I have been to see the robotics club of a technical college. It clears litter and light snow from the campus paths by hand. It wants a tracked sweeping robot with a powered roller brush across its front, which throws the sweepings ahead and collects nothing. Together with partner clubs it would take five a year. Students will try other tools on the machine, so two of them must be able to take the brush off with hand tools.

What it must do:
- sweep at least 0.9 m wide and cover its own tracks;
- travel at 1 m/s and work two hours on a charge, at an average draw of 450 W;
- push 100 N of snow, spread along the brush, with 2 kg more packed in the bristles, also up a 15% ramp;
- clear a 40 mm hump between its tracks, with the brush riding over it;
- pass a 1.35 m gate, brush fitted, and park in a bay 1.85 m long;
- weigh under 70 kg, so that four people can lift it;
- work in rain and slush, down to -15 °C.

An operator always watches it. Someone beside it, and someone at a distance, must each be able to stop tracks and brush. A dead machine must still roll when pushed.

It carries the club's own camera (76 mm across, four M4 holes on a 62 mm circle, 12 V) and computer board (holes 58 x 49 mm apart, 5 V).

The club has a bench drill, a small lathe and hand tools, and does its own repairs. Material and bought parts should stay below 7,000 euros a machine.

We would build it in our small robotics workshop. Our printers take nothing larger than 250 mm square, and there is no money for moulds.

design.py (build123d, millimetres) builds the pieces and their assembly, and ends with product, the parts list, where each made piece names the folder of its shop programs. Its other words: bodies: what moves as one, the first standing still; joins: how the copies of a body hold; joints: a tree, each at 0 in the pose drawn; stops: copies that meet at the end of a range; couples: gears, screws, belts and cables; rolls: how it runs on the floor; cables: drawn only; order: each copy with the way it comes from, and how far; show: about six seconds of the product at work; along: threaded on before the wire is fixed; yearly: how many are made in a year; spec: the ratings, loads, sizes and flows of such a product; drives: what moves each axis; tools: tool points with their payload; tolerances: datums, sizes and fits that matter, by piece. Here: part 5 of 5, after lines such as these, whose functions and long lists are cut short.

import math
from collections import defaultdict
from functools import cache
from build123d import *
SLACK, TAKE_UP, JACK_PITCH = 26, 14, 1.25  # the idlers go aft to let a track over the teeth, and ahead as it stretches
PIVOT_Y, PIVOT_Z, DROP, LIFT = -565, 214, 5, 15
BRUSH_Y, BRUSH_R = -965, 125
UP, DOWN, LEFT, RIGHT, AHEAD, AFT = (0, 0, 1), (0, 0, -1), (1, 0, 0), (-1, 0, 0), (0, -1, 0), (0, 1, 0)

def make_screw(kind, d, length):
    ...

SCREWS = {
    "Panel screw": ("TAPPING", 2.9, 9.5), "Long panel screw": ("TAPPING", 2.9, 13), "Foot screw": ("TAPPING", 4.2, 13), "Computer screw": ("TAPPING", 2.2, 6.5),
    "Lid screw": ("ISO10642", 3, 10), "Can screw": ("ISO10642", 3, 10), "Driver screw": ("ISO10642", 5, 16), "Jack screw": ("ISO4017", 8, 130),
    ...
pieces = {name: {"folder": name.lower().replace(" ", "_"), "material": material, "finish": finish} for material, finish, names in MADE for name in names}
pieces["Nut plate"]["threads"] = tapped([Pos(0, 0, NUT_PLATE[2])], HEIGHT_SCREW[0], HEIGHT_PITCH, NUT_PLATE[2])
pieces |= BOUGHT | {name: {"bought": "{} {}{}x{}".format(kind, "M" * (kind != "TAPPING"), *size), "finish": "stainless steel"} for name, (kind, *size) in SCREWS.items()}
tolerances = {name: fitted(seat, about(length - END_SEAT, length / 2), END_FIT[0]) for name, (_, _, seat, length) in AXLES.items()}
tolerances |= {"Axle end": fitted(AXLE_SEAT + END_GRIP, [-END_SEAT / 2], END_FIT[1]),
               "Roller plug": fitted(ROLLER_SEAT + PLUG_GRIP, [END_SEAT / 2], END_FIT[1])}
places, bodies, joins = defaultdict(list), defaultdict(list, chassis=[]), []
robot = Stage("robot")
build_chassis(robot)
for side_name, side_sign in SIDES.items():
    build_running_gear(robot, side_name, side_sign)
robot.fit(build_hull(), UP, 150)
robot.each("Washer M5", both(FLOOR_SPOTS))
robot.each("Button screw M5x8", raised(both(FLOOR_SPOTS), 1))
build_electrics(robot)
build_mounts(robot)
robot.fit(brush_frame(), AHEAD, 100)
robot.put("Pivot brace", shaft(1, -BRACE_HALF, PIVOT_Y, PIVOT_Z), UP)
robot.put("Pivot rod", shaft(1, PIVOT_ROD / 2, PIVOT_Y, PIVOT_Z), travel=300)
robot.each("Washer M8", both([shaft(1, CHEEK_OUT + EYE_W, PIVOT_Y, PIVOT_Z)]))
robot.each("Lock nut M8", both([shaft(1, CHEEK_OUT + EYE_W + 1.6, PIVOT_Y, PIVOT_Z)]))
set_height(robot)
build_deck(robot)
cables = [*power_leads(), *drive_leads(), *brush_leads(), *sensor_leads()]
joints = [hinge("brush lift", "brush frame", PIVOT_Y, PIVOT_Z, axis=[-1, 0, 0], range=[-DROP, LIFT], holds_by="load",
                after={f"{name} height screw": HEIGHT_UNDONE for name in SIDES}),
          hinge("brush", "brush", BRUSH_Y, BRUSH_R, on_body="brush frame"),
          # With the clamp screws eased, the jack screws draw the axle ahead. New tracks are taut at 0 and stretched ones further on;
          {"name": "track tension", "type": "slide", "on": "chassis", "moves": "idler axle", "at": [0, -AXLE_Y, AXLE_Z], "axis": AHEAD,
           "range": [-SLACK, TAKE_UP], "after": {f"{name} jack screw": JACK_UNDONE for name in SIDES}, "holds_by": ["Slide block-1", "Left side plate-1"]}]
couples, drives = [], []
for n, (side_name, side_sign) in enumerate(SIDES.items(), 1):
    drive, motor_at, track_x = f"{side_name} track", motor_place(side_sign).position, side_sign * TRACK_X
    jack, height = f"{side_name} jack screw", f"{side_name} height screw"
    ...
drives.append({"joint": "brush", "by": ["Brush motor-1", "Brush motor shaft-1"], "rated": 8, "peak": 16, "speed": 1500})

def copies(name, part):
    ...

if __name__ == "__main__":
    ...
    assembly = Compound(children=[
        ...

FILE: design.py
        *copies("Cap screw M4x12", make_screw(*SCREWS["Cap screw M4x12"])),  # Cap screw M4x12
        *copies("Cap screw M4x16", make_screw(*SCREWS["Cap screw M4x16"])),  # Cap screw M4x16
        *copies("Cap screw M5x20", make_screw(*SCREWS["Cap screw M5x20"])),  # Cap screw M5x20
        *copies("Cap screw M5x30", make_screw(*SCREWS["Cap screw M5x30"])),  # Cap screw M5x30
        *copies("Cap screw M6x30", make_screw(*SCREWS["Cap screw M6x30"])),  # Cap screw M6x30
    ])

product = {
    "name": "Tracked sweeping robot with roller brush",
    "yearly": 5,
    "pieces": pieces,
    "tolerances": tolerances,
    "bodies": bodies,
    "joins": joins,
    "joints": joints,
    "couples": couples,
    "drives": drives,
    "stops": [{"joint": "brush lift", "at": at, "between": ["Arm socket-1", stop]} for at, stop in ((-DROP, "Nut plate-1"), (LIFT, "Low mount-1"))]
    + [{"joint": "track tension", "at": at, "between": ["Wheel axle-2", "Left side plate-1"]} for at in (-SLACK, TAKE_UP)],
    "tools": [{"on": "Brush core-1", "at": [0, BRUSH_Y, BRUSH_R], "payload_kg": 2}],  # snow packed in the bristles, an estimate
    "rolls": {"along": AHEAD, "wheels": [["left track", "Sprocket-2"], ["right track", "Sprocket-6"]]},
    # Rails: 25.6 V from the battery, through the 60 A main fuse and the isolator (10 mm2).
    #   Drive rail, 25.6 V 60 A: two contactors in series, fuse block (3 x 25 A), three controllers (4 mm2). The first contactor (J3) charges
    #     the controllers through 22 ohm, then the second (J12) bridges the resistor. J13 reads the rail through 1 A, so a welded contact shows.
    #   Logic rail, 25.6 V 3 A: taken ahead of the contactors, through a 10 A fuse of its own, to the converter and the board's J1.
    #   Charging, 29.2 V 8 A: socket, a second 10 A fuse, main fuse; it works with the isolator open.
    #   12 V 2 A: converter to camera. 5 V 5 A: converter to computer, and by USB to radio and satellite receiver. 5 V 1 A: on the board.
    # Track motors (21 A peak) and their encoders: a track controller each, commanded from J6 and J8. Brakes: J4 and J5.
    # Brush motor (13 A, 25 A peak), its Hall sensors and cut-out: brush controller, commanded from J7, in 3 x 2.5 mm2 by two sockets and the hollow stub.
    # Stop button (J2) and radio stop (J11), in series, feed both contactors' coils, both brakes and the enable line of each controller.
    #   They also feed the brake relay (J14), which at rest closes 1 ohm across two of the brush motor's leads.
    # Inertial sensor: J9. Computer: J10.
    "cables": cables,
    "order": robot.steps,
    "show": [{"move": {"brush": -360}, "seconds": 1},
             {"move": {"roll": 700, "brush": -1800}, "seconds": 2.5, "steady": True},
             {"move": {"roll": 900, "brush": -2200, "brush lift": 11}, "seconds": 0.8, "steady": True},
             {"move": {"roll": 1100, "brush": -2600, "brush lift": 0}, "seconds": 0.8, "steady": True},
             {"move": {"roll": 700, "brush": -2880}, "seconds": 1.4}],
    "spec": {"grams": 64000, "volts": 25.6, "watts": 450, "run_hours": 2,
             "loads": [{"on": "Brush core-1", "newtons": 100, "way": AFT, "at": [0, BRUSH_Y, BRUSH_R]}]},
}
